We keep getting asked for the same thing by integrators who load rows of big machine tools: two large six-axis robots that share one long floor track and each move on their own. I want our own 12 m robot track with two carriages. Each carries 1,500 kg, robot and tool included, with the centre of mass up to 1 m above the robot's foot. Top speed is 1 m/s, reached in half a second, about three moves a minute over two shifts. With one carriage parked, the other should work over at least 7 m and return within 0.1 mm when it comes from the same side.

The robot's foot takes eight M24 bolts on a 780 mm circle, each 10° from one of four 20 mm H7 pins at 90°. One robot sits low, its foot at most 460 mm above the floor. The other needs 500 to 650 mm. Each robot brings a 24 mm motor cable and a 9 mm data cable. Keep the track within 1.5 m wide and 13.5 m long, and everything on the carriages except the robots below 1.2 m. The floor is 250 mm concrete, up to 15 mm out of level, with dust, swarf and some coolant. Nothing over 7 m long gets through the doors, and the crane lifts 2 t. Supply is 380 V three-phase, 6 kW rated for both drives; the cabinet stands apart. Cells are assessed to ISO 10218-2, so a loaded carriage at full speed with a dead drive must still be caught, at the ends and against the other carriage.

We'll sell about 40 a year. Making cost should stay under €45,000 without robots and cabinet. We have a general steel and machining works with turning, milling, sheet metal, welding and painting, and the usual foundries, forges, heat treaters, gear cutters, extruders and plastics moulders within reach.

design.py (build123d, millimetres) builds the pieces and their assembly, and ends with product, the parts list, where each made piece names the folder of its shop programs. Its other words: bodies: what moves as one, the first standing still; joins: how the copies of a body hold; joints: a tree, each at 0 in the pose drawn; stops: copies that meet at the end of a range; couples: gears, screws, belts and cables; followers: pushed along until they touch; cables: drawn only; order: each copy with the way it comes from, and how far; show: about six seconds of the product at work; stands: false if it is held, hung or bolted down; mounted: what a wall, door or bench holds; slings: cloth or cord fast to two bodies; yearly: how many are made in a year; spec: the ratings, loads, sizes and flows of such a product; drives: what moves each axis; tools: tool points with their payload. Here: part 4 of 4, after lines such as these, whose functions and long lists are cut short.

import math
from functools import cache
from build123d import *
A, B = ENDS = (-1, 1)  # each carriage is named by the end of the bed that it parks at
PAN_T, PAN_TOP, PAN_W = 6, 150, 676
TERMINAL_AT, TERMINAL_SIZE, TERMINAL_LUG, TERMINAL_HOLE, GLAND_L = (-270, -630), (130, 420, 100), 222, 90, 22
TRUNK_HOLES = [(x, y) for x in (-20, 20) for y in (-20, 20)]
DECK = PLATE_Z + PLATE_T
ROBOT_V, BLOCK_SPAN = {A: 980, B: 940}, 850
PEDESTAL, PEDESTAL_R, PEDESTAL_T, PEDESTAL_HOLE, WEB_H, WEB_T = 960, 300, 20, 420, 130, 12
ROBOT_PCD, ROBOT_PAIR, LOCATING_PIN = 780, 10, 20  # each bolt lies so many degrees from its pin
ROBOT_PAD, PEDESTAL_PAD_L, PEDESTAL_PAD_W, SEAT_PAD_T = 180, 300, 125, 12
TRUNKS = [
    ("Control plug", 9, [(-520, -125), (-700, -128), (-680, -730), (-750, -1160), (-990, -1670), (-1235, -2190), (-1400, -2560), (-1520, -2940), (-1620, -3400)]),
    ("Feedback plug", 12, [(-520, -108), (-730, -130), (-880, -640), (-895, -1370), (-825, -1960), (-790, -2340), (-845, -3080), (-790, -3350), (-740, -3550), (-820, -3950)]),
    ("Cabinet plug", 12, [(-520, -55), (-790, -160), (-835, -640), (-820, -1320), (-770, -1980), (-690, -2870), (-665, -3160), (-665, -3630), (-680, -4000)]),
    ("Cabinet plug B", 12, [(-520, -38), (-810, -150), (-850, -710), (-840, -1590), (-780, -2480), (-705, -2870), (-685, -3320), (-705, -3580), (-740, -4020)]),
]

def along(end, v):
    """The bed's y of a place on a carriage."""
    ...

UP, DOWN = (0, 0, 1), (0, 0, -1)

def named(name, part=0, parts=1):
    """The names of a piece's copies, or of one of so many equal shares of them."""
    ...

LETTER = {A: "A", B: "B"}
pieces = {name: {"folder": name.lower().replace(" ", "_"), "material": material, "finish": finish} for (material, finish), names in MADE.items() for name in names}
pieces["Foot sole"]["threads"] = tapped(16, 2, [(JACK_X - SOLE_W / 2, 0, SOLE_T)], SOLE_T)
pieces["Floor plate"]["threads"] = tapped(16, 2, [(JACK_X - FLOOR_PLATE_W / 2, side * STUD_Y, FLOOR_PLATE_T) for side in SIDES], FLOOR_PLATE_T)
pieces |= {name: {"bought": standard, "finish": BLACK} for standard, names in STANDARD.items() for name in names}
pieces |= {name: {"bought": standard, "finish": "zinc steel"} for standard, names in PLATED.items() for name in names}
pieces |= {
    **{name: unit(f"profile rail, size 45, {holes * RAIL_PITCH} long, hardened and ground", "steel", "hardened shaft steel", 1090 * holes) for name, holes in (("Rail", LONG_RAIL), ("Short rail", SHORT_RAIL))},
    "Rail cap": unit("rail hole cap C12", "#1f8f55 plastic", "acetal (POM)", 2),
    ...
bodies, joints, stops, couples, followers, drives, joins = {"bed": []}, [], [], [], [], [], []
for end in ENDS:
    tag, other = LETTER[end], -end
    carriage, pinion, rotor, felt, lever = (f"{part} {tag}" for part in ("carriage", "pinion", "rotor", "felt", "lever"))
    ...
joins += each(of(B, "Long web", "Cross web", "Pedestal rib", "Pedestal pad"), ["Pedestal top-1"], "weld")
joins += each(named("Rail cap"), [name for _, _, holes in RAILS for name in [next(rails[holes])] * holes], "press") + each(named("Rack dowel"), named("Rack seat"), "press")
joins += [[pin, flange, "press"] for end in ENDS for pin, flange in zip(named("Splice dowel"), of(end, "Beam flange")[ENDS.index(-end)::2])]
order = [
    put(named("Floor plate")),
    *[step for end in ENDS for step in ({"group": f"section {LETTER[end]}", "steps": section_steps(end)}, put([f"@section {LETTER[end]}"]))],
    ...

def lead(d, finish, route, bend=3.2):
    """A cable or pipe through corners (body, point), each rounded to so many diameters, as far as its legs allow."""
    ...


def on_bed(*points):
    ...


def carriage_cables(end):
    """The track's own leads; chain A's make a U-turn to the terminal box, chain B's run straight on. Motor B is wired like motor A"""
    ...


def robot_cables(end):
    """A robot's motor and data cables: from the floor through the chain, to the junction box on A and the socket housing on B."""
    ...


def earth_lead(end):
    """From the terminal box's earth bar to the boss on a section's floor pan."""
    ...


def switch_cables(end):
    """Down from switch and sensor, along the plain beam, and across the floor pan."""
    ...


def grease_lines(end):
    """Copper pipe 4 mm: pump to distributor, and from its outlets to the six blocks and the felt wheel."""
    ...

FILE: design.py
# Electrics. The cabinet (isolator, 25 A breaker, two servo drives, 24 V supply with a fuse for each output, PLC, a safety relay for each carriage, stop button, release key) stands by itself and is left out.
#   380 V three-phase, 7 A rated and 20 A peak for each motor: drive A or B -> its own 4 x 2.5 mm2 trunk, keyed for that drive -> terminal box -> chain -> power plug.
#   Earth: the trunks' earth cores -> the terminal box's bar; from there to each motor in its power cable, and by 6 mm2 leads to the boss on each section and each carriage.
#   Encoders, 5 V 0.3 A from each drive: shared feedback trunk -> terminal box -> chain -> encoder plug.
#   24 V, 5 A from the cabinet, on the grey control trunk -> terminal box, and from there:
#     each brake, 1 A, from its drive's brake output -> chain -> brake plug;
#     each pump, 1.3 A, from a PLC output -> chain -> pump plug;
#     each end sensor, 10 mA, to the outward limit input of its own carriage's drive, and to the PLC as the reference mark;
#     each limit switch, two contacts, to its own carriage's safety relay only;
#     each spacing sensor, 30 mA, -> chain -> one of the two channels of both safety relays.
#   The stop button opens both relays. An open relay makes its drive brake at peak torque, then takes the torque off and drops the brake.
#   The controller keeps each carriage 150 mm from its end buffers and the bumpers 400 mm from their posts, which leaves 8,040 mm for work. Beyond that:
#     90 mm before the buffers the end sensor makes that drive brake, and from then on lets it move inward only; a loaded carriage at full speed arrives with 400 J;
#     25 mm before them the limit switch opens that carriage's relay; the other carriage runs on. The buffers also take an unbraked carriage, at up to 34 kN each;
#     350 mm before the bumpers the spacing sensors open both relays; two loaded carriages at full speed need 2 x (135 + 30) mm, with 30 ms of delay.
#   While it is held, the release key bridges limit switches and spacing sensors (never the stop button) and limits both drives to 50 mm/s: it backs a carriage off, and reaches the ends of the ranges.
#   Each robot's motor and data cables run from its controller through that carriage's chain: to the junction box on A, to the socket housing on B.
CABLE, GREY_CABLE, EARTH = "black rubber", "#6e7073 rubber", "#8fae2a rubber"
cables = [cable for end in ENDS for cable in [*carriage_cables(end), *robot_cables(end), earth_lead(end), *switch_cables(end), *grease_lines(end)]]
for (_, d, trail), (x, y), finish in zip(TRUNKS, TRUNK_HOLES, (GREY_CABLE, CABLE, CABLE, CABLE)):
    x, y = TERMINAL_AT[0] + x, TERMINAL_AT[1] + y
    cables.append(lead(d, finish, on_bed((x, y, PAN_TOP - GLAND_L), (x, y, d / 2), (x + (y - TERMINAL_AT[1]) * 0.75, trail[0][1], d / 2), *[(*p, d / 2) for p in trail])))


product = {
    "name": "Heavy-duty robot floor track, 12 m, with two carriages",
    "yearly": 40,
    "pieces": pieces,
    "bodies": bodies,
    "joins": joins,
    "joints": joints,
    "stops": stops,
    "couples": couples,
    "followers": followers,
    "drives": drives,
    "slings": [[f"Chain {LETTER[end]}-1", "bed", f"carriage {LETTER[end]}"] for end in ENDS],
    "cables": cables,
    "stands": False,
    "mounted": named("Floor plate"),  # by two M16 chemical anchors each, which belong to the building
    "tools": [{"on": "Carriage plate A-1", "at": [0, along(A, ROBOT_V[A]), DECK + SEAT_PAD_T], "payload_kg": 1500},
              {"on": "Pedestal top-1", "at": [0, along(B, ROBOT_V[B]), DECK + WEB_H + PEDESTAL_T + SEAT_PAD_T], "payload_kg": 1500}],
    "order": order,
    "show": [{"move": {"A": 1500, "B": -4600}, "seconds": 5}, {"move": {"A": 0, "B": 0}, "seconds": 5}],
    "spec": {"grams": 3950000, "volts": 380, "watts": 6000, "mates": [[name, f"PCD {ROBOT_PCD}"] for name in ("Carriage plate A-1", "Pedestal top-1")],
             "loads": [*[{"on": pad, "newtons": 3700, "way": list(DOWN)} for pad in named("Robot pad")], {"on": "Pedestal top-1", "newtons": 14700, "way": list(DOWN)}]},
}
